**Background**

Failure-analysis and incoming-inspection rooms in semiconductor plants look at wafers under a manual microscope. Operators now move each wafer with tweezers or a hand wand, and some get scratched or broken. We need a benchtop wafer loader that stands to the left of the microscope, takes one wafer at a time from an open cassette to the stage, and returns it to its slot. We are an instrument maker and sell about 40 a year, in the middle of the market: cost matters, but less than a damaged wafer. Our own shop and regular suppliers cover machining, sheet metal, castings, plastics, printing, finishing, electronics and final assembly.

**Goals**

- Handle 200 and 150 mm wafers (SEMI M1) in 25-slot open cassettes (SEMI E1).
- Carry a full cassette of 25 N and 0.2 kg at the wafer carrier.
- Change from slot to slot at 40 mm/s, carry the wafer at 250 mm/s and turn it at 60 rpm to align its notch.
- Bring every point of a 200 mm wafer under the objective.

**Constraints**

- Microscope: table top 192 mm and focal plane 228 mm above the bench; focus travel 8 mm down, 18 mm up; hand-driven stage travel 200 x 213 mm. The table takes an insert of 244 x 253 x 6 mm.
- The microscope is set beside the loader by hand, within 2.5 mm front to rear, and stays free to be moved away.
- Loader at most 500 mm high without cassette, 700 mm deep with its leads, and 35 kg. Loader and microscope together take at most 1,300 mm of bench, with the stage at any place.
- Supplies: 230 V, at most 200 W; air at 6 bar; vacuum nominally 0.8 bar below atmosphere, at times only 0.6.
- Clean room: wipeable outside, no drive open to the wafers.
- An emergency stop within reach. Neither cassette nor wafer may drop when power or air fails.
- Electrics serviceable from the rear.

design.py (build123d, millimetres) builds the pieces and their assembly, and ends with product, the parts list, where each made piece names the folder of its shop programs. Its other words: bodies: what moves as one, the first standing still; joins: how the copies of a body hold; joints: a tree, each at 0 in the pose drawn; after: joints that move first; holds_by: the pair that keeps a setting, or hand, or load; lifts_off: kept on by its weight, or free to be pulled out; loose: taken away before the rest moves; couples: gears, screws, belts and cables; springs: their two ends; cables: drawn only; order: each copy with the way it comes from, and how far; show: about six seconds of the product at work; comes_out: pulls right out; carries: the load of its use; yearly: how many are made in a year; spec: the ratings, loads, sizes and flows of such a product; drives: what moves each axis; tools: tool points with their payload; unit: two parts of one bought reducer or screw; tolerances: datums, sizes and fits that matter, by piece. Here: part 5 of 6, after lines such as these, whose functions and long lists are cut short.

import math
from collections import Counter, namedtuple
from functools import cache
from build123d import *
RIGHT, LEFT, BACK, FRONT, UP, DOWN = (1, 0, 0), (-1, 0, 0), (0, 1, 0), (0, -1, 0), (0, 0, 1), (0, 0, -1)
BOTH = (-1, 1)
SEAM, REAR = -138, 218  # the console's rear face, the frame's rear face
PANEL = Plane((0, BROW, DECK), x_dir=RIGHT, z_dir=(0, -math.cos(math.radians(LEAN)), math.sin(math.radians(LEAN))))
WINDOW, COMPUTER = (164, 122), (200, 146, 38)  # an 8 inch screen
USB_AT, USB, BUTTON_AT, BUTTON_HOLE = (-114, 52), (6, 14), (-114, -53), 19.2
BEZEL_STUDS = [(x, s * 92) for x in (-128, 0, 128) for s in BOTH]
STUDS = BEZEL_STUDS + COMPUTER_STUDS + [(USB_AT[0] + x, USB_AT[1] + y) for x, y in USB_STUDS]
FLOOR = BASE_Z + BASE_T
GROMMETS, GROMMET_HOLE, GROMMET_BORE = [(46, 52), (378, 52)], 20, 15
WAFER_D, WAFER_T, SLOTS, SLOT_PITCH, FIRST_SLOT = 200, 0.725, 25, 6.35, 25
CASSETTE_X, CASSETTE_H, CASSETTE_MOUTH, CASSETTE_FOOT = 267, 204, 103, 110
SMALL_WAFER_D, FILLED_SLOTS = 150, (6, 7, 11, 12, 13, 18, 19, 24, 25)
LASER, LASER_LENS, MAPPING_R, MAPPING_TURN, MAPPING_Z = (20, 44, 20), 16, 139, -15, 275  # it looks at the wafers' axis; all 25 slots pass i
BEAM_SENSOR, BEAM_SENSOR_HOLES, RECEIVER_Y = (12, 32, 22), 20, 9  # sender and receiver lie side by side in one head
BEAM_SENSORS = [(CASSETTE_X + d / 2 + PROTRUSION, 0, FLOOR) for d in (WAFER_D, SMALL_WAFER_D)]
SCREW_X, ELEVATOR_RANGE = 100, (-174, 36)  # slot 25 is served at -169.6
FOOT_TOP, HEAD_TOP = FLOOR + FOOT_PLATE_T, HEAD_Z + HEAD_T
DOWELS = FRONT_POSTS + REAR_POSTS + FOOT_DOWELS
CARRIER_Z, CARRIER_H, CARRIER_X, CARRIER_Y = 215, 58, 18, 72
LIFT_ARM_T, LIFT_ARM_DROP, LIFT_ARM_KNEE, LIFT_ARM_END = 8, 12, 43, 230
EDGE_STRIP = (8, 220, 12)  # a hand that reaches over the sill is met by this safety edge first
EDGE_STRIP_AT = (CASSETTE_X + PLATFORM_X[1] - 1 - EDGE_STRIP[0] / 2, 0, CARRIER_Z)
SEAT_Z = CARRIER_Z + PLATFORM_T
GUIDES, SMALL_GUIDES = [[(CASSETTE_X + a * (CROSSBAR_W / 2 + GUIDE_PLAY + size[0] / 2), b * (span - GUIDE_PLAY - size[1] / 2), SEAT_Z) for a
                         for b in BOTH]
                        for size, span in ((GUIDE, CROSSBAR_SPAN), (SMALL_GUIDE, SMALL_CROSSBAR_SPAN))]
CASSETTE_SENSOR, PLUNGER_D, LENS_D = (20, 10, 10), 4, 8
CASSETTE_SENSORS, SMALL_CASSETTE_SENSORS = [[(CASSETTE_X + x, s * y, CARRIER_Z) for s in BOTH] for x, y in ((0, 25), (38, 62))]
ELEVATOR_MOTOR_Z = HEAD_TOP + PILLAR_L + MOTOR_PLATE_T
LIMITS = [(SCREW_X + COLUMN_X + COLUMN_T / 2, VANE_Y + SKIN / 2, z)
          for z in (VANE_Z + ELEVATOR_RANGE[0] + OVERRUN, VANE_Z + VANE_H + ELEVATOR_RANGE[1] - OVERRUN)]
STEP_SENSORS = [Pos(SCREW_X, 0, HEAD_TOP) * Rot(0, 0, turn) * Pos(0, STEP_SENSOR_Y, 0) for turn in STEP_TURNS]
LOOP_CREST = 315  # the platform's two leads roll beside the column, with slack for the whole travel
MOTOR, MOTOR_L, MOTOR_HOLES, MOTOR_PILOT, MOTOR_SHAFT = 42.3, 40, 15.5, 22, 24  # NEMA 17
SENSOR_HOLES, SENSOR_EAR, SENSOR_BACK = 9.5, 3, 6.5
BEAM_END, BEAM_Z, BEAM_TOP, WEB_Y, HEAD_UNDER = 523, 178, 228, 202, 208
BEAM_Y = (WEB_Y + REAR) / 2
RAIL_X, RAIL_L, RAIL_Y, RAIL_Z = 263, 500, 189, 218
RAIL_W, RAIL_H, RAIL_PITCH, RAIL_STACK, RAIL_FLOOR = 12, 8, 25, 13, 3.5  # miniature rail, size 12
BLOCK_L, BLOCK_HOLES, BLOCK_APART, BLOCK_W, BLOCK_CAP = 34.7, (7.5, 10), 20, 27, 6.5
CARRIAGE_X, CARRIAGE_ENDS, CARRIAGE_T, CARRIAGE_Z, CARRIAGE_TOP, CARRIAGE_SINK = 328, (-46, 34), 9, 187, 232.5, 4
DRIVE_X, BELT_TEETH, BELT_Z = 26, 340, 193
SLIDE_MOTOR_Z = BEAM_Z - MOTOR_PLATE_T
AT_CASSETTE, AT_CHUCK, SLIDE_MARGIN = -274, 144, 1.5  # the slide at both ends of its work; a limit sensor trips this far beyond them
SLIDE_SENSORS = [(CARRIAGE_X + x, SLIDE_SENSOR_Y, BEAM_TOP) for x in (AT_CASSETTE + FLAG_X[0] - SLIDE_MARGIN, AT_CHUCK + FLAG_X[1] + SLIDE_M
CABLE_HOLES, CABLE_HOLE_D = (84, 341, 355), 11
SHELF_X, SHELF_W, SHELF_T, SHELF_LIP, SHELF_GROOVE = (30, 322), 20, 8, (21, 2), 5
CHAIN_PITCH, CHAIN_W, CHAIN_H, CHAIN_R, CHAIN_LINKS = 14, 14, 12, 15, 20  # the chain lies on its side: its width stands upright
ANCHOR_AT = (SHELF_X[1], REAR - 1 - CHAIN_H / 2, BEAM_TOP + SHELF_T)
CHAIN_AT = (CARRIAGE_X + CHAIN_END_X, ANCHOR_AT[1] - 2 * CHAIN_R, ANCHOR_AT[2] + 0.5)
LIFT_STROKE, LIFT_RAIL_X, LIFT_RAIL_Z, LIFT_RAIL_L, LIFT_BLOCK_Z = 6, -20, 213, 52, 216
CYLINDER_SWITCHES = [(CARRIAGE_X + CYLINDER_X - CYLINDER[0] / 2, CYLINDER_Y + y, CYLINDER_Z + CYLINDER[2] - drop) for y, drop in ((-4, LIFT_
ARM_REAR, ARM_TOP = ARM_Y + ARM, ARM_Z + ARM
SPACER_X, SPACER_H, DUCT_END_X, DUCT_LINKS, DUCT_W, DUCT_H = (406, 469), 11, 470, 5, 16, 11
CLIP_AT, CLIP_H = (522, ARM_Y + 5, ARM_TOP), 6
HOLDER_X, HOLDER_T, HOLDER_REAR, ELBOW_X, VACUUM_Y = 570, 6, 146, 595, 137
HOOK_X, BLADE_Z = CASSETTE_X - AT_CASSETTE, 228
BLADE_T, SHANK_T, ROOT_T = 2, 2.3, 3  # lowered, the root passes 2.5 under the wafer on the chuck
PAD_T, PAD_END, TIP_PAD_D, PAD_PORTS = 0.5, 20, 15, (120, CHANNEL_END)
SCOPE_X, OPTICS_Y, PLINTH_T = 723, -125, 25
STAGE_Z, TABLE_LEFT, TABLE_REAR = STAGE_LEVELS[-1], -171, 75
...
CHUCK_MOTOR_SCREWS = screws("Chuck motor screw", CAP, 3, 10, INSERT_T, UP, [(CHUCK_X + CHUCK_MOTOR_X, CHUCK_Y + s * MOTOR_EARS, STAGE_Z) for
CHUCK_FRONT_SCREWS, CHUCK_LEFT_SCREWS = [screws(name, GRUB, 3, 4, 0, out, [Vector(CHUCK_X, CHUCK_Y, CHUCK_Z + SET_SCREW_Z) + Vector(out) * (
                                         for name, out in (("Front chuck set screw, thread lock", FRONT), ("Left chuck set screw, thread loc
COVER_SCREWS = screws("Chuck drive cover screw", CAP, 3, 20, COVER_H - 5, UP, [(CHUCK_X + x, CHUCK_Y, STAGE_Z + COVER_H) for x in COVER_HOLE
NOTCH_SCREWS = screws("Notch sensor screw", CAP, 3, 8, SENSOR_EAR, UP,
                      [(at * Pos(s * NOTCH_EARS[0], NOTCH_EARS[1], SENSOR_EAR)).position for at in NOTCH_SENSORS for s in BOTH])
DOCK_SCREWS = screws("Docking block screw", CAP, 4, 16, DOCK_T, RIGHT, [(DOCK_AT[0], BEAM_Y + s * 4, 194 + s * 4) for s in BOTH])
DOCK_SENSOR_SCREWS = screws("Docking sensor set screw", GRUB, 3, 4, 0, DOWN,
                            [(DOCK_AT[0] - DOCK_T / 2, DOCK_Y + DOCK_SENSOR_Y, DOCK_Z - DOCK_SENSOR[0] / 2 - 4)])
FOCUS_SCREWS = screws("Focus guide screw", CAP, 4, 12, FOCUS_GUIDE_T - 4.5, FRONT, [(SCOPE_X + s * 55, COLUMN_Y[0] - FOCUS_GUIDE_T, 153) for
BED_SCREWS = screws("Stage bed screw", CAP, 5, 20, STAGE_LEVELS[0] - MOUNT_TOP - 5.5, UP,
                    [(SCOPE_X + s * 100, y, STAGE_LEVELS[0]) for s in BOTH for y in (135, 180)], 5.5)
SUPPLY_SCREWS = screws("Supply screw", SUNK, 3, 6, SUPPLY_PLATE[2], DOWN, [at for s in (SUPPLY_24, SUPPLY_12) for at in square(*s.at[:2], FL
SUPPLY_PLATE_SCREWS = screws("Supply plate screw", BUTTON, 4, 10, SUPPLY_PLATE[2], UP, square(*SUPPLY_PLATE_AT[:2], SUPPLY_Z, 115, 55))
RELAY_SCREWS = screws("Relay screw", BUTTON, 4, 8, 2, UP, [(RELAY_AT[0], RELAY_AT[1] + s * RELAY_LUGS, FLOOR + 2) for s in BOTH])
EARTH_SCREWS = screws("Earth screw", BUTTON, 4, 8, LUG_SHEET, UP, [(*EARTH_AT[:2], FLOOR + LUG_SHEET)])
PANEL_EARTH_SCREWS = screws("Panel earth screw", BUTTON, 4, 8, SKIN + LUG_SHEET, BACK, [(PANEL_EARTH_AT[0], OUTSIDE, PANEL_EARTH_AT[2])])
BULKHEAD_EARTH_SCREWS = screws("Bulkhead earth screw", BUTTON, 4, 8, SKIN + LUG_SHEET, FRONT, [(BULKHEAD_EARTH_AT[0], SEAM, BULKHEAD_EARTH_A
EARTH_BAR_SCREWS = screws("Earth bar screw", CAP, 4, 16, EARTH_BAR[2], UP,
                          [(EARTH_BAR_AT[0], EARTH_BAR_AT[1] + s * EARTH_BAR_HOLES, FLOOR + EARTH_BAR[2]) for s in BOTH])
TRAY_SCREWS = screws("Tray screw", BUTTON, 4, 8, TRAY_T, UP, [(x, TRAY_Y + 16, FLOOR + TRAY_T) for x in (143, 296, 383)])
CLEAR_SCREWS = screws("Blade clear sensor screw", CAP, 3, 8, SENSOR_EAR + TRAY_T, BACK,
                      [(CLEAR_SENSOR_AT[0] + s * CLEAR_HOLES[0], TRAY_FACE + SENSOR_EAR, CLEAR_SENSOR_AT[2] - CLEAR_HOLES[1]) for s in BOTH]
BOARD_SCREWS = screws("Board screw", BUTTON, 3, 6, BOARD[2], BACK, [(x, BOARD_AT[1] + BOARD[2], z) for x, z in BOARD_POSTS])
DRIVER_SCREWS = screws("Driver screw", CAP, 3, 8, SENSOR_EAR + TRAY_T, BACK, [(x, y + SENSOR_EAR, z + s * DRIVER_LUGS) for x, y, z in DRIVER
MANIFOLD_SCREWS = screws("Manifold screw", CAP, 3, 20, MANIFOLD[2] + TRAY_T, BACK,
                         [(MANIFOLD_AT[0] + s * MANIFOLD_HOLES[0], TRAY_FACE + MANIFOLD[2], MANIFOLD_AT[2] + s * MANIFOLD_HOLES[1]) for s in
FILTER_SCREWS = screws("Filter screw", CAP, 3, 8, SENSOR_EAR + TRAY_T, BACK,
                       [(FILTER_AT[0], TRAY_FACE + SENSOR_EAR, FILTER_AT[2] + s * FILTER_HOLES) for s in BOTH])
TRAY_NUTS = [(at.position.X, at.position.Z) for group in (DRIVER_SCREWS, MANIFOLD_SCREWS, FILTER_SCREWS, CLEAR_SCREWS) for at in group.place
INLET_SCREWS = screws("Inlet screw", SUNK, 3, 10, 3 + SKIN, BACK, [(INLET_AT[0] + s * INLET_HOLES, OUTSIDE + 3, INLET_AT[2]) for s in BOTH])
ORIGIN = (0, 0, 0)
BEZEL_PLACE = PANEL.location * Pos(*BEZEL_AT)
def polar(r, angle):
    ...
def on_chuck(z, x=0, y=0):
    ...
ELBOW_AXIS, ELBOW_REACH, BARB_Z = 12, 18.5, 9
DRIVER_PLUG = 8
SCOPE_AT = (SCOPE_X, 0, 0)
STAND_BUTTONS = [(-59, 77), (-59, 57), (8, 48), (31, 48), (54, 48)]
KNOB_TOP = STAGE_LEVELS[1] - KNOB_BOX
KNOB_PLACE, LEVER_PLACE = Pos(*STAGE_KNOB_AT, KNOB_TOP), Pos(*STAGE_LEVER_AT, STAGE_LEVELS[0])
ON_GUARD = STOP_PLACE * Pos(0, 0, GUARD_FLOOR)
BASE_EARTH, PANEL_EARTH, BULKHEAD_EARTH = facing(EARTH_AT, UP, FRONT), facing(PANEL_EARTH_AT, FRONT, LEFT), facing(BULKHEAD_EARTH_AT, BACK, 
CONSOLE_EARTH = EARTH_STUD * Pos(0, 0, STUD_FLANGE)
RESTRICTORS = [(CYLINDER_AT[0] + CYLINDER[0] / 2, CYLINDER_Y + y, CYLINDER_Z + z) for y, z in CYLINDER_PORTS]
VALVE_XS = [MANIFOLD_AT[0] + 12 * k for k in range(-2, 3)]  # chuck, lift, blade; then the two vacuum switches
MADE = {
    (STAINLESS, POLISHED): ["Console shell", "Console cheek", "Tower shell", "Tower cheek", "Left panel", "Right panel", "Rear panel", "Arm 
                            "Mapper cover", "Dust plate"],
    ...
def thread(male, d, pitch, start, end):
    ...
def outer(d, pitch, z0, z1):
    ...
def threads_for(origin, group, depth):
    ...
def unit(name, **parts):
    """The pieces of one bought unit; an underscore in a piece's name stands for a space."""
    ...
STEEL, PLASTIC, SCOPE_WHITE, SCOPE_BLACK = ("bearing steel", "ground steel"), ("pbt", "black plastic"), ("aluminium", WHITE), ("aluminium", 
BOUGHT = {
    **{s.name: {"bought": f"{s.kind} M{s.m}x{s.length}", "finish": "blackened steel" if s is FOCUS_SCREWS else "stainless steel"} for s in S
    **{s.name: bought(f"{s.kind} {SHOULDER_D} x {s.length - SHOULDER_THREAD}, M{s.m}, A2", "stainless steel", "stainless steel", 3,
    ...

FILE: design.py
# The masses of the microscope's parts are estimates.
MICROSCOPE = unit(
    "wafer inspection microscope, complete",
    Microscope_base=("granite", "#1a1b1a gloss paint", 15500), Microscope_stand=(*SCOPE_WHITE, 17500, threads_for(SCOPE_AT, FOCUS_SCREWS, 10)),
    Microscope_display=("aluminium", "#c4c7cf paint", 5), Microscope_button=(*PLASTIC, 0.4),
    Microscope_thumbwheel=(*PLASTIC, 3), Microscope_cover_screw=("steel", "zinc steel", 0.2), Left_focus_knob=(*PLASTIC, 160), Right_focus_knob=(*PLASTIC, 150),
    Nosepiece_ring=(*SCOPE_WHITE, 100), Nosepiece=(*SCOPE_BLACK, 600),
    Objective=("brass", "chrome", 180), Binocular_tube=(*SCOPE_WHITE, 2200), Left_eyepiece=(*PLASTIC, 130), Right_eyepiece=(*PLASTIC, 130),
    Eye_lens=("glass", "#3a1846 plastic", 1.5), Camera_port_cap=(*PLASTIC, 8),
    Filter_slider=(*PLASTIC, 1.5), Centring_knob=(*PLASTIC, 1), Column_knob=(*PLASTIC, 1.2))
FOCUS_DRIVE = unit("microscope focus drive with stage bracket, 26 mm, self-locking",
                   Focus_guide=("aluminium", "#8d8f88 paint", 170),
                   Focus_mount=(*SCOPE_WHITE, 1800, threads_for(SCOPE_AT, BED_SCREWS, 12)))
KNOB_THREAD = thread(False, 12, 1, (*STAGE_KNOB_AT, KNOB_TOP), (*STAGE_KNOB_AT, KNOB_TOP + 12))
LEVER_THREAD = thread(False, 6, 1, *[(LEVER_PLACE * Pos(x, 0, 0)).position for x in (0, -10)])
# The holes for the insert bar and the docking pin are made when the loader is installed.
STAGE = unit("manual 8 x 8 inch microscope stage on crossed rollers, with coaxial knobs and quick-release lever", Stage_bed=(*SCOPE_BLACK, 3600),
             Stage_saddle=(*SCOPE_BLACK, 2300, [KNOB_THREAD, LEVER_THREAD]),
             Stage_table=(*SCOPE_BLACK, 1900, threads_for(SCOPE_AT, STAGE_SCREWS, 11)),
             Stage_knob=("aluminium", "aluminium", 170, outer(12, 1, 0, 10)),
             Stage_lever=("steel", "dark grey paint", 30, [thread(True, 6, 1, ORIGIN, (-8, 0, 0))]))

COUNTS = {**{s.name: len(s.places) for s in SCREWS}, "Levelling foot": 4, "Foot sole": 4, "Foot nut": 4, "Dowel": len(DOWELS),
          "Platform arm dowel": len(ARM_DOWELS), "Bezel stud": len(STUDS), "Bezel nut": len(STUDS), "Earth terminal": 3, "Earth nut": 3,
          "Elevator buffer": 4, "Motor pillar": 4, "Cassette guide": len(GUIDES), "Small cassette guide": len(SMALL_GUIDES), "Wafer": len(FILLED_SLOTS),
          "Tray nut": len(TRAY_NUTS), "Board standoff": 4, "Stepper driver": 3, "Solenoid valve": 3, "Union nut": 3, "Microscope button": len(STAND_BUTTONS),
          **dict.fromkeys(["Front upright", "Bulkhead nut", "Grommet", "Console cheek", "Tower cheek", "Side fitting", "Guide rod",
                           "Fixed bearing outer ring", "Fixed bearing inner ring", "Lock nut", "Step sensor",
                           "Elevator limit sensor", "Ball bush", "Platform arm", "Cassette sensor", "Slide block", "Slide bumper",
                           "Small cassette sensor", "Cassette key", "Protrusion sensor", "Notch sensor", "Notch sensor bracket",
                           "Pulley set screw, thread lock", "Idler bearing outer ring", "Idler bearing inner ring", "Slide limit sensor",
                           "Cylinder switch", "Restrictor", "Chuck bearing outer ring", "Chuck bearing inner ring", "Vacuum switch",
                           "Inlet nut", "Supply union", "Microscope thumbwheel",
                           "Microscope cover screw", "Eye lens", "Centring knob"], 2)}


def copies(*things):
    """All copies of pieces or screw groups; a name that ends in a number, or a group with @, stands for itself."""
    names = [thing.name if isinstance(thing, Screws) else thing for thing in things]
    return [copy for name in names for copy in ([name] if name[-1].isdigit() or name[0] == "@" else [f"{name}-{k + 1}" for k in range(COUNTS.get(name, 1))])]


def joined(how, things, host):
    return [[copy, host, how] for copy in copies(*things)]


def put(things, way=None, travel=0):
    step = {"put": copies(*(things if isinstance(things, list) else [things]))}
    return {**step, "from": list(way), "travel": travel} if way else step


def along(things, *path):
    return {"put": copies(things), "path": [list(move) for move in path]}


def screw_in(*groups):
    return [put([s], tuple(round(v, 6) for v in (s.places[0] * Pos(0, 0, 1)).position - s.places[0].position), s.length + s.sink + 2) for s in groups]


def group(name, *steps):
    return {"group": name, "steps": list(steps)}


def wound(belt):  # an endless belt is dropped over the free ends of its slack pulleys and then tensioned
    return {"put": copies(belt), "in_place": "wound"}


UNDER_BLOCKS = [copy for copy, at in zip(copies(RAIL_SCREWS), RAIL_SCREWS.places) if abs(at.position.X - CARRIAGE_X) < BLOCK_APART + BLOCK_L / 2 + 3]
OUT, IN = tuple(PANEL.z_dir), tuple(-PANEL.z_dir)
ORDER = [
    put("Base plate"), put("Dowel", UP, 12),
    # all that is screwed from below goes on first
    put(["Front upright", "Rear upright", "Narrow rear upright"], UP, 20), *screw_in(UPRIGHT_SCREWS, CHIN_SCREWS),
    *[step for k in (1, 2, 3, 4)
      for step in (group(f"feet {k}", put([f"Levelling foot-{k}", f"Foot sole-{k}"]), put(f"Foot nut-{k}", UP, 30)), put(f"@feet {k}", DOWN, 30))],
    group("supplies", put("Supply plate"), put(["Drive supply", "Computer supply"], UP, 20), *screw_in(SUPPLY_SCREWS)),
    put("@supplies", UP, 20), put(["Safety relay", "Earth bar", "Earth terminal-1", "Protrusion sensor"], UP, 20),
    *screw_in(SUPPLY_PLATE_SCREWS, RELAY_SCREWS, EARTH_BAR_SCREWS, EARTH_SCREWS, BEAM_SENSOR_SCREWS),
    group("carrier", put("Carrier"), put("Ball bush", UP, 60), put(["Lead screw", "Lead nut"], DOWN, 140), *screw_in(NUT_SCREWS),
          put("Elevator flag", LEFT, 10), *screw_in(VANE_SCREWS), put(copies("Platform arm dowel")[:2], FRONT, 8),
          put(copies("Platform arm dowel")[2:], BACK, 8)),
    group("head plate", put("Elevator head plate"), *[put([f"Fixed bearing outer ring-{k}", f"Fixed bearing inner ring-{k}"], UP, 20) for k in (1, 2)],
          put("Bearing cap", UP, 10), *screw_in(CAP_SCREWS)),
    group("column", put("Column plate"), put("Elevator limit sensor", RIGHT, 10), *screw_in(LIMIT_SCREWS)),
    group("elevator motor", put("Elevator motor plate"), put(["Elevator motor", "Elevator motor shaft"], UP, 30), *screw_in(ELEVATOR_MOTOR_SCREWS)),
    group("elevator", put("Elevator foot plate"), put(["Floating bearing outer ring", "Floating bearing inner ring"], UP, 12), put("@column", UP, 10),
          *screw_in(COLUMN_FOOT_SCREWS), put("Guide rod", UP, 300),
          put(["Elevator buffer-1", "Elevator buffer-2"], UP, 300), put("@carrier", UP, 310), put(["Elevator buffer-3", "Elevator buffer-4"], UP, 50),
          put("Support ring", UP, 40), put("@head plate", UP, 45), *screw_in(COLUMN_HEAD_SCREWS, ROD_FRONT_SCREWS, ROD_REAR_SCREWS),
          put("Lock nut-1", UP, 25), put("Disc washer", UP, 25), put("Step disc", UP, 25), put("Lock nut-2", UP, 25), put("Step sensor-1", BACK, 50),
          put("Step sensor-2", FRONT, 50), *screw_in(STEP_SENSOR_SCREWS),
          put("Coupling", UP, 15), put("Motor pillar", UP, 35), put("@elevator motor", UP, 25), *screw_in(PILLAR_SCREWS), put([COUPLING_SCREWS], BACK, 75),
          put("Platform arm-1", BACK, 10), put("Platform arm-2", FRONT, 10), *screw_in(REAR_ARM_SCREWS, FRONT_ARM_SCREWS)),
    put("@elevator", UP, 90),
    *[along(copy, (0, 0, 25), aside, (0, 0, 400)) for copy, aside in zip(copies(ELEVATOR_SCREWS), ((40, 0, 0), (40, 0, 0), (0, -40, 0), (0, 40, 0)))],
    put("Dust plate", UP, 400), *screw_in(DUST_SCREWS),
    group("platform", put("Platform"), put(["Cassette sensor", "Small cassette sensor", "Safety edge"], DOWN, 16), *screw_in(CASSETTE_SENSOR_SCREWS)),
    put("Well wall", UP, 220), *screw_in(WELL_SCREWS),
    put("@platform", UP, 45), *screw_in(PLATFORM_SCREWS), put(["Cassette guide", "Small cassette guide", "Cassette key"], UP, 15),
    *screw_in(GUIDE_SCREWS, SMALL_GUIDE_SCREWS, KEY_SCREWS),
    group("tray", put("Tray"), put(["Tray nut", "Board standoff"], FRONT, 12), put(["Control board", "Stepper driver", "Vacuum filter"], BACK, 30),
          put(["Valve manifold", "Solenoid valve", "Vacuum switch"], BACK, 30), put("Blade clear sensor", BACK, 10),
          *screw_in(BOARD_SCREWS, DRIVER_SCREWS, MANIFOLD_SCREWS, FILTER_SCREWS, CLEAR_SCREWS)),
    put("@tray", UP, 220), *screw_in(TRAY_SCREWS),
    group("bulkhead", put("Bulkhead"), put("Bulkhead nut", RIGHT, 6), put("Grommet", BACK, 10), *screw_in(BULKHEAD_EARTH_SCREWS),
          put("Earth terminal-3", BACK, 10), put("Earth nut-2", BACK, 10)),
    put("@bulkhead", UP, 300), *screw_in(BULKHEAD_SCREWS), put("Sill rail", RIGHT, 40), *screw_in(SILL_FRONT_SCREWS, SILL_REAR_SCREWS),
    group("mapper", put("Mapper arm"), put("Mapping laser", DOWN, 12), *screw_in(LASER_SCREWS), put("Mapper cover", UP, 50), *screw_in(BRIDGE_SCREWS)),
    put("@mapper", UP, 50), *screw_in(MAPPER_SCREWS),
    group("slide motor", put("Slide motor plate"), put(["Slide motor", "Slide motor shaft"], DOWN, 30), *screw_in(SLIDE_MOTOR_SCREWS),
          put("Drive pulley", UP, 25), put("Pulley set screw, thread lock-1", BACK, 10)),
    group("idler pulley", put("Idler pulley"), put(["Idler bearing outer ring-1", "Idler bearing inner ring-1"], DOWN, 8), put("Idler spacer", UP, 10),
          put(["Idler bearing outer ring-2", "Idler bearing inner ring-2"], UP, 8)),
    group("idler", put("Idler plate"), put("Idler pin", UP, 8), put("@idler pulley", UP, 20), put("Idler clip", LEFT, 20)),
    # the belt is hung round both pulleys on the bench, and goes up into the beam with them
    group("belt drive", put(["@slide motor", "@idler"]), wound("Slide belt")),
    group("dock", put("Docking block"), put(["Docking pin", "Docking magnet"], RIGHT, 10), put("Docking sensor", LEFT, 10), *screw_in(DOCK_SENSOR_SCREWS),
          put(["Stage buffer", "Ramp tape"], FRONT, 5)),
    group("slide", put("Slide beam"), put(["Slide rail", "Slide block"], FRONT, 15),
          put([copy for copy in copies(RAIL_SCREWS) if copy not in UNDER_BLOCKS], FRONT, 15),
          {**put(UNDER_BLOCKS, FRONT, 15), "aside": dict.fromkeys(copies("Slide block"), (-4 * RAIL_PITCH, 0, 0))}, put("Slide bumper", FRONT, 15),
          put("@belt drive", DOWN, 30), *screw_in(MOTOR_PLATE_SCREWS, IDLER_SCREWS), put("@dock", RIGHT, 15), *screw_in(DOCK_SCREWS),
          put("Belt jaw", DOWN, 30), put("Carriage plate", FRONT, 15), *screw_in(CARRIAGE_SCREWS, JAW_SCREWS), put("Slide flag", UP, 10),
          *screw_in(FLAG_SCREWS), put("Slide limit sensor", UP, 15), *screw_in(SLIDE_SENSOR_SCREWS),
          put(["Lift rail", "Lift block"], FRONT, 10), *[{**put(copy, FRONT, 15), "aside": {"Lift block-1": (0, 0, shift)}}
                  for copy, shift in zip(copies(LIFT_RAIL_SCREWS), (11, -17))],
          group("cylinder", put(["Lift cylinder", "Lift piston"]), put("Restrictor", RIGHT, 8), put("Cylinder switch", LEFT, 5),
                *screw_in(CYLINDER_SWITCH_SCREWS)), put("@cylinder", FRONT, 20), *screw_in(CYLINDER_SCREWS),
          put("Lift spring", UP, 25), put("Lift bracket", FRONT, 30), *screw_in(BRACKET_SCREWS, PISTON_SCREWS), put("Arm", FRONT, 10), *screw_in(ARM_SCREWS),
          put("Cable chain moving end", UP, 15), *screw_in(CHAIN_SCREWS),
          put(["Duct spacer", "Tube clip", "Blade holder"], UP, 25), put("Tube duct", UP, 15), *screw_in(DUCT_SCREWS, CLIP_SCREWS, HOLDER_SCREWS),
          put(["Elbow stud", "Elbow body", "Elbow collar"], UP, 20), put("Blade seal", UP, 10)),
    put("@slide", UP, 320), *screw_in(BEAM_SCREWS), put("Chain shelf", UP, 20), *screw_in(SHELF_SCREWS), put("Cable chain fixed end", UP, 15),
    *screw_in(ANCHOR_SCREWS),
    group("blade", put("Blade"), put("Blade lid", DOWN, 5), put(["Hook pad", "Tip pad"], UP, 5)), put("@blade", UP, 20), *screw_in(BLADE_SCREWS),
    put("Right panel", RIGHT, 40), *screw_in(RIGHT_PANEL_SCREWS), put("Side fitting", RIGHT, 35),
    *[along(copy, (0, 0, 22), (-30, 0, 0), (0, 0, 400)) for copy in copies(FITTING_SCREWS)[:2]],
    *[along(copy, (0, 0, 22), (0, back, 0), (-55, 0, 0), (0, 100, 0)) for copy, back in zip(copies(FITTING_SCREWS)[2:], (40, 10))],
    put("Left panel", LEFT, 10), *screw_in(LEFT_PANEL_SCREWS),
    group("rear panel", put("Rear panel"), put(["Mains inlet", "Supply union", "Stage union", "Stage socket"], BACK, 40), *screw_in(INLET_SCREWS),
          put("Air regulator", FRONT, 30), put("Regulator nut", BACK, 30),
          *screw_in(PANEL_EARTH_SCREWS), put("Earth terminal-2", FRONT, 10), put(["Inlet nut", "Earth nut-1", "Union nut", "Stage socket nut"], FRONT, 55)),
    put("@rear panel", BACK, 60), *screw_in(REAR_PANEL_SCREWS),
    group("housing", put("Arm housing"), put("Tube guide", DOWN, 75), put("Tube guide washer", UP, 5), *screw_in(TUBE_GUIDE_SCREWS)),
    put("@housing", UP, 240), *screw_in(HOUSING_SCREWS),
    group("bezel", put("Bezel"), put("Bezel stud", OUT, 12), put("Overlay", OUT, 5), put(["Touch computer", "Touchscreen"], IN, 15), put("USB socket", IN, 15),
          put([f"Bezel nut-{k + 1}" for k in range(len(BEZEL_STUDS), len(STUDS))], IN, 45),
          put("Power button", OUT, 35), put("Power button nut", IN, 45)),
    group("console", put("Console shell"), put("Earth stud", IN, 5), put("Console cheek-1", LEFT, 10), put("Console cheek-2", RIGHT, 10),
          put("Console earth terminal", IN, 12), put("Earth nut-3", IN, 12),
          put("@bezel", OUT, 45), put([f"Bezel nut-{k + 1}" for k in range(len(BEZEL_STUDS))], IN, 10),
          put("Stop button guard", OUT, 10), put(["Emergency stop body", "Emergency stop head"], OUT, 65), put("Emergency stop nut", IN, 20),
          put("Emergency stop contacts", IN, 10)),
    put("@console", FRONT, 160), *screw_in(LEFT_CHEEK_SCREWS, RIGHT_CHEEK_SCREWS),
    group("tower", put("Tower shell"), put("Tower cheek-1", LEFT, 10), put("Tower cheek-2", RIGHT, 10)), put("@tower", UP, 170),
    *screw_in(TOWER_LEFT_SCREWS, TOWER_RIGHT_SCREWS),
    group("hub", put("Chuck hub"), put(["Chuck bearing outer ring-2", "Chuck bearing inner ring-2"], DOWN, 20), put("Chuck spacer", DOWN, 15),
          put(["Chuck bearing outer ring-1", "Chuck bearing inner ring-1"], DOWN, 8), put("Chuck pulley", DOWN, 18)),
    group("chuck motor", put(["Chuck motor", "Chuck motor shaft"]), put("Chuck motor pulley", UP, 20), put("Pulley set screw, thread lock-2", BACK, 8)),
    group("insert", put("Stage insert"), put("Chuck post", UP, 12), put("@hub", UP, 32), put("Chuck wave washer", UP, 15), put("Chuck shim ring", UP, 15),
          put("Chuck circlip", UP, 15), put("Chuck seal", UP, 8), put("Chuck", UP, 16), *screw_in(CHUCK_FRONT_SCREWS, CHUCK_LEFT_SCREWS),
          put("Chuck elbow", DOWN, 12), put("@chuck motor", DOWN, 30), *screw_in(CHUCK_MOTOR_SCREWS), wound("Chuck belt"), put("Chuck drive cover", UP, 40),
          put("Insert bar", UP, 10), *[put([f"Notch sensor-{k}", f"Notch sensor bracket-{k}"], UP, 10) for k in (1, 2)],
          *screw_in(COVER_SCREWS, BAR_SCREWS, NOTCH_SCREWS)),
    group("stage", put(["Stage bed", "Stage saddle", "Stage table"]), put("Stage knob", DOWN, 15), put("Stage lever", RIGHT, 12), put("Docking plate", LEFT, 5),
          put("@insert", UP, 25), *screw_in(STAGE_SCREWS)),
    group("focus drive", put(list(FOCUS_DRIVE))),
    group("microscope", put(list(MICROSCOPE)), along("@focus drive", (0, 0, 50), (0, -680, 0)), along(FOCUS_SCREWS, (0, -20, 0), (0, 0, 30), (0, -660, 0)),
          along("@stage", (0, 0, 12), (0, -680, 0)),
          put([BED_SCREWS], UP, 460)),
    put("@microscope", RIGHT, 300), put("Stage plug", BACK, 15),
    group("cassette", put("Cassette"), put("Wafer", RIGHT, 210)), put("@cassette", UP, 220), along("Inspected wafer", (0, 0, 5), (0, -320, 0)),
]


def run(d, *corners, body="frame"):
    """A cable's points along straight legs, with bends of 3.2 diameters' radius."""
    points = [Vector(c) for c in corners]
    ways = [(b - a).normalized() for a, b in zip(points, points[1:])]
    through = [(points[0], ways[0])]
    for corner, a, b in zip(points[1:], ways, ways[1:]):
        back = 3.2 * d * math.tan(math.radians(a.get_angle(b)) / 2)
        through += [(corner - a * back, a), (corner + b * back, b)]
    through.append((points[-1], ways[-1]))
    return [[body, [round(v, 2) for v in at], [round(v, 4) for v in way]] for at, way in through]


def cable(d, finish, *corners, body="frame"):
    return {"d": d, "finish": finish, "through": run(d, *corners, body=body)}


def loop(d, finish, *runs):
    """A cable that is tied to the elevator and to the frame, each with its corners. Between them it stands in a rolling loop of 270."""
    moving, fixed = [run(d, *corners, body=body) for body, *corners in runs]
    middle = (Vector(moving[-1][1]) + Vector(fixed[0][1])) / 2
    return {"d": d, "finish": finish, "through": moving + [["frame", (middle.X, middle.Y, LOOP_CREST), LEFT]] + fixed}


def terminal(supply, k, z):
    """From a supply's screw terminal straight up to z: 0 live, 1 neutral, 2 earth, then minus and plus."""
    x, y = supply.at[0] + 9 - supply.size[0] / 2, supply.at[1] + supply.size[1] / 2 - 3 - (k + 0.5) * TERMINAL_PITCH
    return [(x, y, supply.at[2] + TERMINAL_H), (x, y, z)]


def plug(name, y, shift=0):
    """From the lane at y into a socket of the control board."""
    x, z = BOARD_AT[0] - PLUGS[name][0] + shift, BOARD_AT[2] + PLUGS[name][1]
    return [(x, y, z), (x, BOARD_AT[1] + BOARD[2] + 7, z)]


def driver(k, y, z):
    """From the lane at y into a stepper driver's terminals."""
    return [(DRIVERS[k][0], y, z), (DRIVERS[k][0], TRAY_FACE + DRIVER[2] + DRIVER_PLUG, z)]


def power_lane(angle, end=TRAY_Y + 14):
    """From the console through the left grommet to the rear bay."""
    x, z = polar(4.6, angle)
    return [(GROMMETS[0][0] + x, y, GROMMETS[0][1] + z) for y in (SEAM - 14, end)]


def earth_bar(k, x):
    """From a terminal of the earth bar, counted from the front, out to x."""
    y = EARTH_BAR_AT[1] + (k - EARTH_WAYS // 2) * EARTH_PITCH
    return [(out, y, FLOOR + 5) for out in (EARTH_BAR_AT[0] + 1, x)]


def earth_lane(k):
    """From the earth bar through the left grommet into the console."""
    return [*earth_bar(k, 30 + 3 * k), *power_lane(210 - 40 * k, end=0)[::-1]]


def along_axis(place, axis, *reaches, at=ORIGIN):
    """Points on a line through `at` in a piece that stands at `place`."""
    return [tuple((place * Pos(Vector(at) + Vector(axis) * reach)).position) for reach in reaches]


def behind_bezel(x, y, *depths):
    return [(BEZEL_PLACE * Pos(x, y, -depth)).position for depth in depths]


def relay(x, side, z):
    """From a terminal on the relay's front or rear step up to z."""
    return [(RELAY_AT[0] + x, RELAY_AT[1] + side * 33, height) for height in (FLOOR + RELAY[2] - 14, z)]


def into_chain(i, j):
    """Up through a quarter of the slide beam's hole into a quarter of the cable chain's fixed end."""
    x, y, z = CABLE_HOLES[1] + 2.2 * i, BEAM_Y + 2.2 * j, ANCHOR_AT[2] + CHAIN_W / 2 + 2.5 * i
    return [(x, y, BEAM_Z - 20), (x, y, z), (ANCHOR_AT[0] - 3, ANCHOR_AT[1] + 2.2 * j, z)]


def out_of_chain(j, k, x):
    """From a quarter of the cable chain's moving end to x."""
    return [(out, CHAIN_Y + 2 * j, CHAIN_Z + 2.5 * k) for out in (CHAIN_X, x)]


def to_stage(d, s, start, *on_table):
    """To the stage, s beside the first line. It is tied on the microscope's base, on the saddle and under the insert. Between the ties lie two rolling
    loops: an upright one of 330 for the saddle's 213 and the focus, and a flat one of 225 or more for the table's 200."""
    (x, _, z), floor, side = start, PLINTH_T + 2, 590 - s
    fixed = run(d, start, (x, 291 - s, z), (600, 291 - s, z), (636, 345 - s, 143), (700, 345 - s, 143), (700, 345 - s, floor), (625 + s, 345 - s, floor),
                (625 + s, 95 - s, floor), (side, 95 - s, floor), (side, 155, floor))
    upright = [["frame", (side, 214, 86), UP], ["saddle", (side, 155, 145), FRONT]]
    saddle = run(d, (side, 70, 170), (side, 40 - s, UNDER_TABLE), (700, 40 - s, UNDER_TABLE), body="saddle")
    flat = [["saddle", (735 - s, 5, UNDER_TABLE), FRONT]]
    table = run(d, *[(*at, UNDER_TABLE) for at in ((700, s - 30), (623 - s, s - 30), (623 - s, -58 - s), (on_table[0][0], -58 - s))], *on_table, body="table")
    return {"d": d, "finish": LEAD_BLACK, "through": fixed + upright + saddle + flat + table}

def from_platform(side, *corners):
    """From under the platform along one of its arms to the carrier, where a free loop starts."""
    z = CARRIER_Z - LIFT_ARM_DROP - 1.7
    return "elevator", *corners, *[(x, side * y, z) for x, y in ((185, 62), (155, 76), (124, 76), (112, 92))], (112, side * 92, 225)


WIRE, CORE, THIN, SIGNAL, MOTOR_LEAD, TUBE = 2.4, 1.2, 2.5, 3, 4, 4  # 1 mm2; 0.14 mm2; 3 or 4 x 0.14 mm2; 4 x 0.25 mm2; 4 x 0.5 mm2; polyurethane
SIX_CORE = 4  # 6 x 0.14 mm2; the board's XH sockets take 0.28 mm2 at most, its PH and ZH sockets get 0.14 mm2
LIVE, NEUTRAL, EARTH, PLUS, LEAD_BLACK, LEAD_GREY, AIR = "#6b3f1d plastic", "#2a5bd7 plastic", "#7fb021 plastic", "red plastic", "black plastic", "grey plastic", "#58a6e0 plastic"
INLET_TABS = [[(INLET_AT[0] + x, OUTSIDE - y, INLET_AT[2] + z) for y in (32, 46)] for x, z in ((7, -15.5), (-7, -15.5), (0, -11.5))]
PLUG_END = (SOCKET_AT[0], OUTSIDE + 32, SOCKET_AT[2])
PORTS_Y, PORT_TOP_Z, PORT_UNDER_Z = TRAY_FACE + MANIFOLD[2] / 2, MANIFOLD_AT[2] + MANIFOLD[1] / 2, MANIFOLD_AT[2] - MANIFOLD[1] / 2
(CHAIN_X, CHAIN_Y, _), CHAIN_Z = CHAIN_AT, CHAIN_AT[2] + CHAIN_W / 2
UNDER_TABLE = STAGE_Z - INSERT_T - BARB_Z
CHAIN_ENDS = (ANCHOR_AT[0] - 3 * CHAIN_PITCH, CHAIN_X - 2 * CHAIN_PITCH)
CHAIN_BEND_X = round((sum(CHAIN_ENDS) + math.pi * CHAIN_R - CHAIN_LINKS * CHAIN_PITCH) / 2)
# 230 V: fused inlet with switch, 3.5 A -> both supplies.
# Earth: inlet -> earth bar -> a lead and a terminal each for both supplies, console, bulkhead, rear panel and base plate; the anodising is masked there.
# 24 V, 6.5 A, drive supply -> safety relay (6 A) -> three stepper drivers (2.2 A peak, the chuck's set to 0.7 A; 4 A together) -> elevator, slide and chuck motor.
#   A second contact of the relay feeds both coils of the lift's valve, which shuts both lines when it has no power; a third contact tells the board.
#   The stop button's two contacts open the relay. It closes again only when the black button is pressed and let go: its second pole is the reset.
#   The platform's safety edge leaves the drivers their power. Its NC contact carries the current of the elevator driver's direction input, without
#   which that driver can only raise the platform; the controller reads the same contact, and backs the platform 30 up.
# 24 V, 0.5 A, drive supply, not cut -> control board -> both vacuum valves, which keep the wafer held, and all sensors;
#   the board makes 5 V, 0.3 A for its controller, the encoder and the drivers' inputs.
#   Inputs: elevator limits and step sensors (4), cassette sensors (a pair in series for each size), slide limits (2), blade clear, encoder,
#   cylinder switches (2), docking sensor, protrusion beams (2), mapping laser, vacuum switches (2), safety edge, relay; analogue: notch sensors (2).
#   Each wafer that is fetched passes over the protrusion sensor of its size, which proves that sensor. There is no brake and no fan.
#   Sockets, by series and pins: XH 2 safety edge, 3 sensors, 4 drivers, 5 stage, 6 manifold; PH 3 cassette, 4 cylinder switches; ZH 3 serial line, 4 encoder;
#   Micro-Fit 3 lift valve, 4 relay; VH 2 supply.
# 12 V, 4.2 A, computer supply -> touch computer (2 A) with its button and USB socket; a serial line joins it to the board.
# Air, 6 bar: union -> regulator -> manifold -> chain -> lift. Vacuum: union -> filter -> manifold -> chain -> blade, and -> stage union -> chuck.
CABLES = [
    # mains
    *[cable(WIRE, colour, *INLET_TABS[k], *power_lane(angle)[::-1], (power_lane(angle)[0][0], *terminal(SUPPLY_24, k, 57)[1][1:]),
            *terminal(SUPPLY_24, k, 57)[::-1])
      for k, (colour, angle) in enumerate(((LIVE, 50), (NEUTRAL, 90)))],
    *[cable(WIRE, colour, *terminal(SUPPLY_24, k, 68), *terminal(SUPPLY_12, k, 68)[::-1]) for k, colour in enumerate((LIVE, NEUTRAL))],
    # earth
    cable(WIRE, EARTH, *earth_lane(0), (24, -185, 50), *along_axis(CONSOLE_EARTH, UP, 40, WIRE, at=(36, 0, 0)),
          *along_axis(CONSOLE_EARTH, UP, WIRE, at=(18, 0, 0))),
    *[cable(WIRE, EARTH, *earth_lane(k), (earth_lane(k)[-1][0], *terminal(supply, 2, z)[1][1:]), *terminal(supply, 2, z)[::-1])
      for k, supply, z in ((1, SUPPLY_24, 57), (2, SUPPLY_12, 72))],
    cable(WIRE, EARTH, *earth_bar(3, 39), (39, -110, 31), *along_axis(BULKHEAD_EARTH, RIGHT, 45, 18, at=(0, 0, WIRE))),
    cable(WIRE, EARTH, *earth_bar(4, 45), (INLET_AT[0], 150, 34), *INLET_TABS[2][::-1]),
    cable(WIRE, EARTH, *earth_bar(5, 40), (40, 195, PANEL_EARTH_AT[2]), *along_axis(PANEL_EARTH, RIGHT, 44, 18, at=(0, 0, WIRE))),
    cable(WIRE, EARTH, *earth_bar(6, EARTH_AT[0]), *along_axis(BASE_EARTH, RIGHT, 24, 18, at=(0, 0, WIRE))),
    # 24 V and 12 V
    *[cable(WIRE, colour, *terminal(SUPPLY_24, k, 75), (300, -236 - k, 82), *relay(x, -1, 112)[::-1]) for k, x, colour in ((6, -8, PLUS), (4, -3, LEAD_BLACK))],
    *[cable(WIRE, colour, *start, (34, -175, 80), (34, -175, 50), *power_lane(angle), (power_lane(angle)[1][0], 160, z), (power_lane(angle)[1][0], 190, z),
            *driver(0, 190, z))
      for start, angle, z, colour in ((relay(-6, 1, 116), 250, 78, PLUS), (terminal(SUPPLY_24, 3, 80), 290, 73, LEAD_BLACK))],
    *[cable(WIRE, colour, *driver(k, 189, z)[::-1], *driver(k + 1, 189, z)) for k in range(2) for z, colour in ((78, PLUS), (73, LEAD_BLACK))],
    *[cable(WIRE, colour, *terminal(SUPPLY_24, k, 62), (40, -196, 52), *power_lane(angle), (power_lane(angle)[1][0], y, 44),
            (BOARD_AT[0] - PLUGS["supply"][0] + shift, y, 44), *plug("supply", y, shift))
      for k, angle, y, shift, colour in ((5, 330, 161, 2, PLUS), (3, 10, 157, -2, LEAD_BLACK))],
    *[cable(WIRE, colour, *terminal(SUPPLY_12, k, 105), *behind_bezel(x, -50, COMPUTER[2] + 15, COMPUTER[2]))
      for k, x, colour in ((4, -28, PLUS), (3, -24, LEAD_BLACK))],
    # operator's panel
    *[cable(SIGNAL, LEAD_GREY, *[(ON_GUARD * Pos(5 * s, 0, -depth)).position for depth in (47, 67 - 3 * s)], *relay(5 - 3 * s, -1, 126 - 3 * s)[::-1])
      for s in BOTH],
    *[cable(CORE, LEAD_GREY, *behind_bezel(BUTTON_AT[0], BUTTON_AT[1] + 2 * s, 26.5, 50), *behind_bezel(-85, BUTTON_AT[1] + 2 * s, 50, COMPUTER[2]))
      for s in BOTH],
    cable(THIN, LEAD_GREY, *behind_bezel(BUTTON_AT[0] - 4, BUTTON_AT[1], 26.5, 70), *relay(0, 1, 132)[::-1]),  # reset
    cable(MOTOR_LEAD, LEAD_BLACK, *behind_bezel(*USB_AT, 22, 52), *behind_bezel(-85, USB_AT[1], 52, COMPUTER[2])),
    # signals along the right wall
    cable(SIGNAL, LEAD_GREY, *relay(6, 1, 103), (375, -158, 103), (375, -158, 50), (375, -112, 50), (401, -76, 80), (401, 156, 80), *plug("stop relay", 156)),
    cable(THIN, LEAD_GREY, *behind_bezel(60, -50, COMPUTER[2], 58), (327, -163, 108), (381, -163, 54), (381, -115, 54), (405, -80, 80), (405, 160, 80),
          *plug("serial", 160)),
    cable(SIGNAL, LEAD_BLACK, *along_axis(LASER_PLACE, BACK, LASER[1] / 2, 34, at=(5, 0, 12)), (406, -112, 278), (406, -112, 235), (386, -122, 200),
          (386, -122, 110), (409, -90, 84), (409, 164, 84), *plug("mapper", 164)),
    cable(SIGNAL, LEAD_BLACK, (BEAM_SENSORS[0][0] + BEAM_SENSOR[0] / 2, 0, 28), (417, 0, 28), (417, 172, 84), *plug("beam 200", 172)),
    cable(SIGNAL, LEAD_BLACK, *[(BEAM_SENSORS[1][0], y, z) for y, z in ((-BEAM_SENSOR[1] / 2, 35), (-30, 35), (-48, 28), (-120, 28))],  # round the safety edge
          (396, -120, 28), (396, -55, 28), (413, -20, 45), (413, 168, 84), *plug("beam 150", 168)),
    # drivers, motors and valves
    *[cable(SIGNAL, LEAD_GREY, *plug(name, 191)[::-1], *driver(k, 191, z))
      for k, (name, z) in enumerate((("elevator driver", 128), ("slide driver", 120), ("chuck driver", 112)))],
    cable(MOTOR_LEAD, LEAD_BLACK, *driver(0, 194, 104)[::-1], (30, 194, 104), (30, 5, 104), (30, 5, ELEVATOR_MOTOR_Z + 35.5),
          (SCREW_X - MOTOR / 2 - 5, 5, ELEVATOR_MOTOR_Z + 35.5)),
    cable(MOTOR_LEAD, LEAD_BLACK, *driver(1, 195, 104)[::-1], (68, RAIL_Y + 6, SLIDE_MOTOR_Z - 35.5),
          (DRIVE_X + MOTOR / 2 + 5, RAIL_Y + 6, SLIDE_MOTOR_Z - 35.5)),
    cable(MOTOR_LEAD, LEAD_BLACK, *driver(2, 195, 96)[::-1], (180, 195, 96), (195, 184, 160), (SOCKET_AT[0] - 2, 184, SOCKET_AT[2]),
          (SOCKET_AT[0] - 2, OUTSIDE - 14, SOCKET_AT[2])),
    cable(THIN, LEAD_GREY, (DRIVE_X + 18, RAIL_Y, 124), (57, RAIL_Y, 124), (57, 169, 152), *plug("encoder", 169)),
    cable(SIX_CORE, LEAD_GREY, *plug("manifold", 186)[::-1], (VALVE_XS[2], 186, 124), (VALVE_XS[2], TRAY_FACE + MANIFOLD[2] + 28, 124)),
    cable(THIN, LEAD_GREY, *plug("lift valve", 182)[::-1], (VALVE_XS[1], 182, 102), (VALVE_XS[1], TRAY_FACE + MANIFOLD[2] + 28, 102)),
    cable(SIX_CORE, LEAD_GREY, *plug("stage", 157)[::-1], (SOCKET_AT[0] + 3, 180, SOCKET_AT[2]), (SOCKET_AT[0] + 3, OUTSIDE - 14, SOCKET_AT[2])),
    # elevator's and slide's sensors
    cable(THIN, LEAD_GREY, (68, 27.5, LIMITS[0][2] + 3.5), (68, 27.5, 148), (45, 27.5, 148), (45, 151, 148), *plug("low limit", 151)),
    cable(THIN, LEAD_GREY, (68, 27.5, LIMITS[1][2] - 3.5), (68, 27.5, 235), (42, 27.5, 235), (42, 27.5, 148), (42, 153.5, 148),
          *plug("high limit", 153.5)),
    *[cable(THIN, LEAD_GREY, *along_axis(at, BACK, 2 * SENSOR_BACK, 27, at=(0, 0, 8)), (x, s * 58, HEAD_TOP + 8), (x, s * 40, HEAD_TOP + 8), (x, s * 40, 148),
            (x, y, 148), *plug(name, y))
      for at, s, x, y, name in zip(STEP_SENSORS, (1, -1), (39, 36), (156, 158.5), ("step a", "step b"))],
    *[cable(THIN, LEAD_GREY, *[(x + 4, y - math.copysign(CASSETTE_SENSOR[1] / 2, y), z - 8) for x, y, z in pair], body="elevator")
      for pair in (CASSETTE_SENSORS, SMALL_CASSETTE_SENSORS)],
    cable(THIN, LEAD_GREY, *[(CASSETTE_X + x, y, CARRIER_Z - 8) for x, y in ((33, 57), (33, 25), (10, 25))], body="elevator"),
    loop(THIN, LEAD_GREY, from_platform(1, (CASSETTE_X, 30, 209), (CASSETTE_X, 62, 209)),
         ("frame", (20, 92, 175), (20, 92, 148), (20, 162, 148), *plug("cassette", 162))),
    loop(THIN, LEAD_GREY, from_platform(-1, (EDGE_STRIP_AT[0] - EDGE_STRIP[0] / 2, -69.5, 209), (280, -69.5, 209)),
         ("frame", (20, -92, 175), (20, -92, 40), (20, 140, 40), (75, 152, 36), (195, 152, 36), *plug("safety edge", 152))),
    cable(THIN, LEAD_GREY, (SLIDE_SENSORS[0][0] + 3.5, BEAM_Y - 1.5, 232), (SHELF_X[0] - 2, BEAM_Y, 232), (CABLE_HOLES[0] + 2, BEAM_Y, 232),
          (CABLE_HOLES[0] + 2, BEAM_Y, 160), (CABLE_HOLES[0] + 2, 165.5, 160), *plug("slide in", 165.5)),
    cable(THIN, LEAD_GREY, (SLIDE_SENSORS[1][0] - 3.5, BEAM_Y - 2, 238), (CABLE_HOLES[2], BEAM_Y, 238), (CABLE_HOLES[2], BEAM_Y, 172),
          (CABLE_HOLES[2], 165.5, 172), (BOARD_AT[0] - PLUGS["slide out"][0], 165.5, 172), *plug("slide out", 165.5)),
    cable(THIN, LEAD_GREY, *[(CLEAR_SENSOR_AT[0] - 8, y, CLEAR_SENSOR_AT[2]) for y in (TRAY_FACE + CLEAR_SENSOR[2], 154)], *plug("blade clear", 154)),
    # air and vacuum
    cable(6, AIR, (UNIONS[0][0], OUTSIDE - 18, 52), (UNIONS[0][0], 180, 52), (REGULATOR_AT[0] - 13, 180, 52)),
    cable(6, AIR, (REGULATOR_AT[0] + 13, 180, 52), (268, 180, 52), (318, PORTS_Y, 70), (318, PORTS_Y, PORT_UNDER_Z)),
    cable(6, LEAD_BLACK, (UNIONS[1][0], OUTSIDE - 18, 52), (UNIONS[1][0], TRAY_FACE + 10, 52), (FILTER_AT[0] - FILTER_L / 2, TRAY_FACE + 10, 52)),
    cable(6, LEAD_BLACK, (FILTER_AT[0] + FILTER_L / 2, TRAY_FACE + 10, 52), (368, TRAY_FACE + 10, 52), (368, TRAY_FACE + 10, PORT_UNDER_Z)),
    cable(TUBE, LEAD_BLACK, (VALVE_XS[0], PORTS_Y, PORT_TOP_Z), (VALVE_XS[0], PORTS_Y, 160), (UNIONS[2][0], 175, UNIONS[2][2]),
          (UNIONS[2][0], OUTSIDE - 18, UNIONS[2][2])),
    *[cable(TUBE, colour, (x, PORTS_Y, PORT_TOP_Z), (x, PORTS_Y, BEAM_Z - 20), *into_chain(*quarter))
      for x, quarter, colour in ((VALVE_XS[1] - 3, (-1, -1), AIR), (VALVE_XS[1] + 3, (1, -1), AIR), (VALVE_XS[2], (1, 1), LEAD_BLACK))],
    cable(THIN, LEAD_GREY, *plug("lift ends", 152)[::-1], (300, 190, 148), *into_chain(-1, 1)),
    {"d": 8, "finish": LEAD_BLACK, "through": [*[["frame", (x, ANCHOR_AT[1], CHAIN_Z), LEFT] for x in (CHAIN_ENDS[0], CHAIN_BEND_X)],
                                               ["frame", (CHAIN_BEND_X - CHAIN_R, CHAIN_Y + CHAIN_R, CHAIN_Z), FRONT],
                                               ["carriage", (CHAIN_ENDS[1], CHAIN_Y, CHAIN_Z), RIGHT]]},
    # what leaves it on the carriage
    *[cable(TUBE, AIR, *out_of_chain(-1, level, x + 6.7), (x + 6.7, y, knee), (x + 6.7, y, z + 9), body="carriage")
      for (x, y, z), level, knee in zip(RESTRICTORS, BOTH, (228, 240))],
    # the two switches share one lead, which forks in a moulded joint inside the chain's end
    *[cable(1, LEAD_GREY, (x - 1.5, y + core, z), *[(x - 1.5, end, CHAIN_Z + rise - core) for end in (y + core, CHAIN_Y - CHAIN_H / 2)], body="carriage")
      for (x, y, z), rise in zip(CYLINDER_SWITCHES, (2, -2)) for core in (-1, 0, 1)],
    {"d": TUBE, "finish": LEAD_BLACK, "through": run(TUBE, *out_of_chain(1, 1, CHAIN_X + 19), (CHAIN_X + 19, 152, 239), body="carriage") + [
        ["arm", at, RIGHT] for at in (*[(x, DUCT_AT[1], DUCT_AT[2] + 6) for x in (DUCT_END_X - DUCT_LINKS * CHAIN_PITCH, DUCT_END_X)],
                                      *[(CLIP_AT[0] + s * 4, CLIP_AT[1], ARM_TOP + CLIP_H) for s in BOTH],
                                      *[(ELBOW_X - x, VACUUM_Y, ARM_TOP + HOLDER_T + ELBOW_AXIS) for x in (ELBOW_REACH, 5)])]},
    # to the stage
    to_stage(THIN, 0, (PLUG_END[0] - 3, *PLUG_END[1:]), (763, -58, 200), *along_axis(NOTCH_SENSORS[1], BACK, 40, NOTCH_SENSOR[1] / 2, at=(0, 0, 8))),
    to_stage(THIN, 3, (*PLUG_END[:2], PLUG_END[2] - 3), (767, -61, 200), *along_axis(NOTCH_SENSORS[0], BACK, 32, NOTCH_SENSOR[1] / 2, at=(0, 0, 8))),
    to_stage(MOTOR_LEAD, 6.5, (PLUG_END[0] + 2, *PLUG_END[1:]), on_chuck(UNDER_TABLE, CHUCK_MOTOR_X - 10, 15)),
    to_stage(TUBE, 11, (UNIONS[2][0], OUTSIDE + 10, UNIONS[2][2]), on_chuck(UNDER_TABLE, 0, 4)),
    cable(THIN, LEAD_BLACK, (*PLUG_END[:2], PLUG_END[2] + 3), (PLUG_END[0], 272, 166), (507, 272, 166), (507, DOCK_Y + DOCK_SENSOR_Y, 166),
          *[(x, DOCK_Y + DOCK_SENSOR_Y, DOCK_Z) for x in (507, DOCK_AT[0] - DOCK_GAP - DOCK_SENSOR[1])]),
]

ON_CHUCK = {"wafer": 0}
WAFER_RISE, SLOT_ROOM, EMPTY_SLOT = BLADE_Z + BLADE_T + PAD_T - CHUCK_TOP, 1.7, 17
WAFER_WAY = Vector(AT_CASSETTE - AT_CHUCK, 0, WAFER_RISE)
WAFER_WAY, WAFER_TRAVEL = tuple(WAFER_WAY.normalized()), WAFER_WAY.length
AT_SLOT = CHUCK_TOP + WAFER_RISE - SLOT_ROOM - (SEAT_Z + FIRST_SLOT + (EMPTY_SLOT - 1) * SLOT_PITCH)
# While a wafer is inspected, and while the cassette is changed, the blade waits under the raised platform. There it is out of the cassette, which
# lifts off freely, and the arm ends 20 short of the table's leftmost place. The blade leaves this place only while the stage is docked.
PARKED = {"elevator": ELEVATOR_RANGE[1] - 3, "lift": -LIFT_STROKE, "transfer": AT_CASSETTE}
# After power-up the lift stays at the end where its switches find it, and the slide homes to the left, away from the chuck: on the edge of the blade clear
# sensor or, if the arm covers that already, on the left limit sensor. It backs out to that edge only with a wafer on the blade, when the chuck is empty.
# The chuck's first turn measures the rim's run-out and finds the notch; before a wafer goes back it is turned to the angle at which it came.

product = {
    "name": "Benchtop wafer loader for an inspection microscope",
    "yearly": 40,
    "pieces": {**{name: {"folder": name.lower().replace(" ", "_"), "material": material, "finish": finish} for (material, finish), names in MADE.items()
                  for name in names}, **BOUGHT, **MICROSCOPE, **FOCUS_DRIVE, **STAGE},
    "bodies": {
        "frame": ["Base plate-1"],
        "elevator": copies("Carrier", "Ball bush", "Lead nut", "Elevator flag", "Platform arm", "Platform", "Cassette guide", "Small cassette guide",
                           "Cassette key", "Small cassette sensor", "Safety edge", "Platform arm dowel", KEY_SCREWS,
                           "Cassette sensor", NUT_SCREWS, VANE_SCREWS, FRONT_ARM_SCREWS, REAR_ARM_SCREWS, PLATFORM_SCREWS, GUIDE_SCREWS, SMALL_GUIDE_SCREWS,
                           CASSETTE_SENSOR_SCREWS),
        "cassette": copies("Cassette", "Wafer"),
        "lead screw": copies("Lead screw", "Floating bearing inner ring", "Fixed bearing inner ring", "Lock nut", "Disc washer", "Step disc", "Coupling",
                             "Support ring", "Elevator motor shaft", COUPLING_SCREWS),
        "carriage": copies("Carriage plate", "Slide block", "Belt jaw", "Slide flag", "Cable chain moving end", "Lift rail", "Lift cylinder",
                           "Cylinder switch", "Restrictor", "Lift spring", CARRIAGE_SCREWS, JAW_SCREWS, FLAG_SCREWS, CHAIN_SCREWS, LIFT_RAIL_SCREWS,
                           CYLINDER_SCREWS, CYLINDER_SWITCH_SCREWS),
        "drive pulley": copies("Drive pulley", "Slide motor shaft", "Pulley set screw, thread lock-1"),
        "idler": copies("Idler pulley", "Idler bearing outer ring"),
        "arm": copies("Arm", "Lift block", "Lift piston", "Lift bracket", "Duct spacer", "Tube duct", "Tube clip", "Blade holder", "Elbow stud", "Elbow body",
                      "Elbow collar", "Blade seal", "Blade", "Blade lid", "Hook pad", "Tip pad",
                      BRACKET_SCREWS, PISTON_SCREWS, ARM_SCREWS, DUCT_SCREWS, CLIP_SCREWS, HOLDER_SCREWS, BLADE_SCREWS),
        "focus mount": copies("Focus mount", "Stage bed", BED_SCREWS),
        "saddle": copies("Stage saddle", "Stage knob", "Stage lever"),
        "table": copies("Stage table", "Stage insert", "Insert bar", "Chuck post", "Chuck elbow", "Chuck seal", "Chuck bearing inner ring", "Chuck belt",
                        "Chuck wave washer", "Chuck shim ring", "Chuck circlip", "Chuck drive cover", "Chuck motor", "Notch sensor", "Notch sensor bracket",
                        "Docking plate", BAR_SCREWS, STAGE_SCREWS, COVER_SCREWS, CHUCK_MOTOR_SCREWS, NOTCH_SCREWS),
        "chuck": copies("Chuck", "Chuck hub", "Chuck spacer", "Chuck pulley", "Chuck bearing outer ring", CHUCK_FRONT_SCREWS, CHUCK_LEFT_SCREWS),
        "chuck pinion": copies("Chuck motor pulley", "Chuck motor shaft", "Pulley set screw, thread lock-2"),
        "wafer": ["Inspected wafer-1"],
    },
    "joins": [
        *joined("weld", ["Console cheek"], "Console shell-1"), *joined("weld", ["Tower cheek"], "Tower shell-1"),  # laser welded, ground and polished
        *joined("weld", ["Earth stud"], "Console shell-1"),
        *joined("press", ["Dowel"], "Base plate-1"), *joined("press", ["Platform arm dowel"], "Carrier-1"),  # m6 in H7
        *joined("glue", ["Safety edge"], "Platform-1"), *joined("glue", ["Docking magnet", "Stage buffer", "Ramp tape"], "Docking block-1"),
        *joined("glue", ["Docking plate"], "Stage table-1"),  # epoxy, cured with the stage docked
        *joined("press", ["Bulkhead nut"], "Bulkhead-1"), *joined("press", ["Tray nut", "Board standoff"], "Tray-1"),
        *joined("press", ["Bezel stud"], "Bezel-1"),  # self-clinching
        *joined("glue", ["Overlay"], "Bezel-1"), *joined("glue", ["Blade lid", "Hook pad", "Tip pad"], "Blade-1"),
        *joined("glue", ["Blade holder"], "Arm-1"),  # an anaerobic flange sealant round the vacuum groove; the screws carry the load
        *joined("glue", ["Ball bush"], "Carrier-1"),  # retaining compound, cured with the bushes on their rods
        *[[f"Elevator buffer-{k + 1}", f"Guide rod-{k % 2 + 1}", "press"] for k in range(4)],  # stretched over the rods
        *joined("press", ["Floating bearing outer ring"], "Elevator foot plate-1"),
        *joined("press", ["Floating bearing inner ring"], "Lead screw-1"),  # a push fit, in which the screw can grow
        *joined("press", ["Idler plate"], "Idler pin-1"), *joined("press", ["Idler bearing outer ring"], "Idler pulley-1"),
        *joined("press", ["Stage insert"], "Chuck post-1"), *joined("press", ["Chuck bearing outer ring"], "Chuck hub-1"),
        *joined("snap", ["Chuck circlip"], "Chuck post-1"),
        *joined("glue", ["Chuck pulley"], "Chuck hub-1"),  # retaining compound
        *joined("press", ["Stage plug"], "Stage socket-1"),  # it is pushed in by hand, and latches
        *joined("rests", ["Wafer"], "Cassette-1"),
    ],
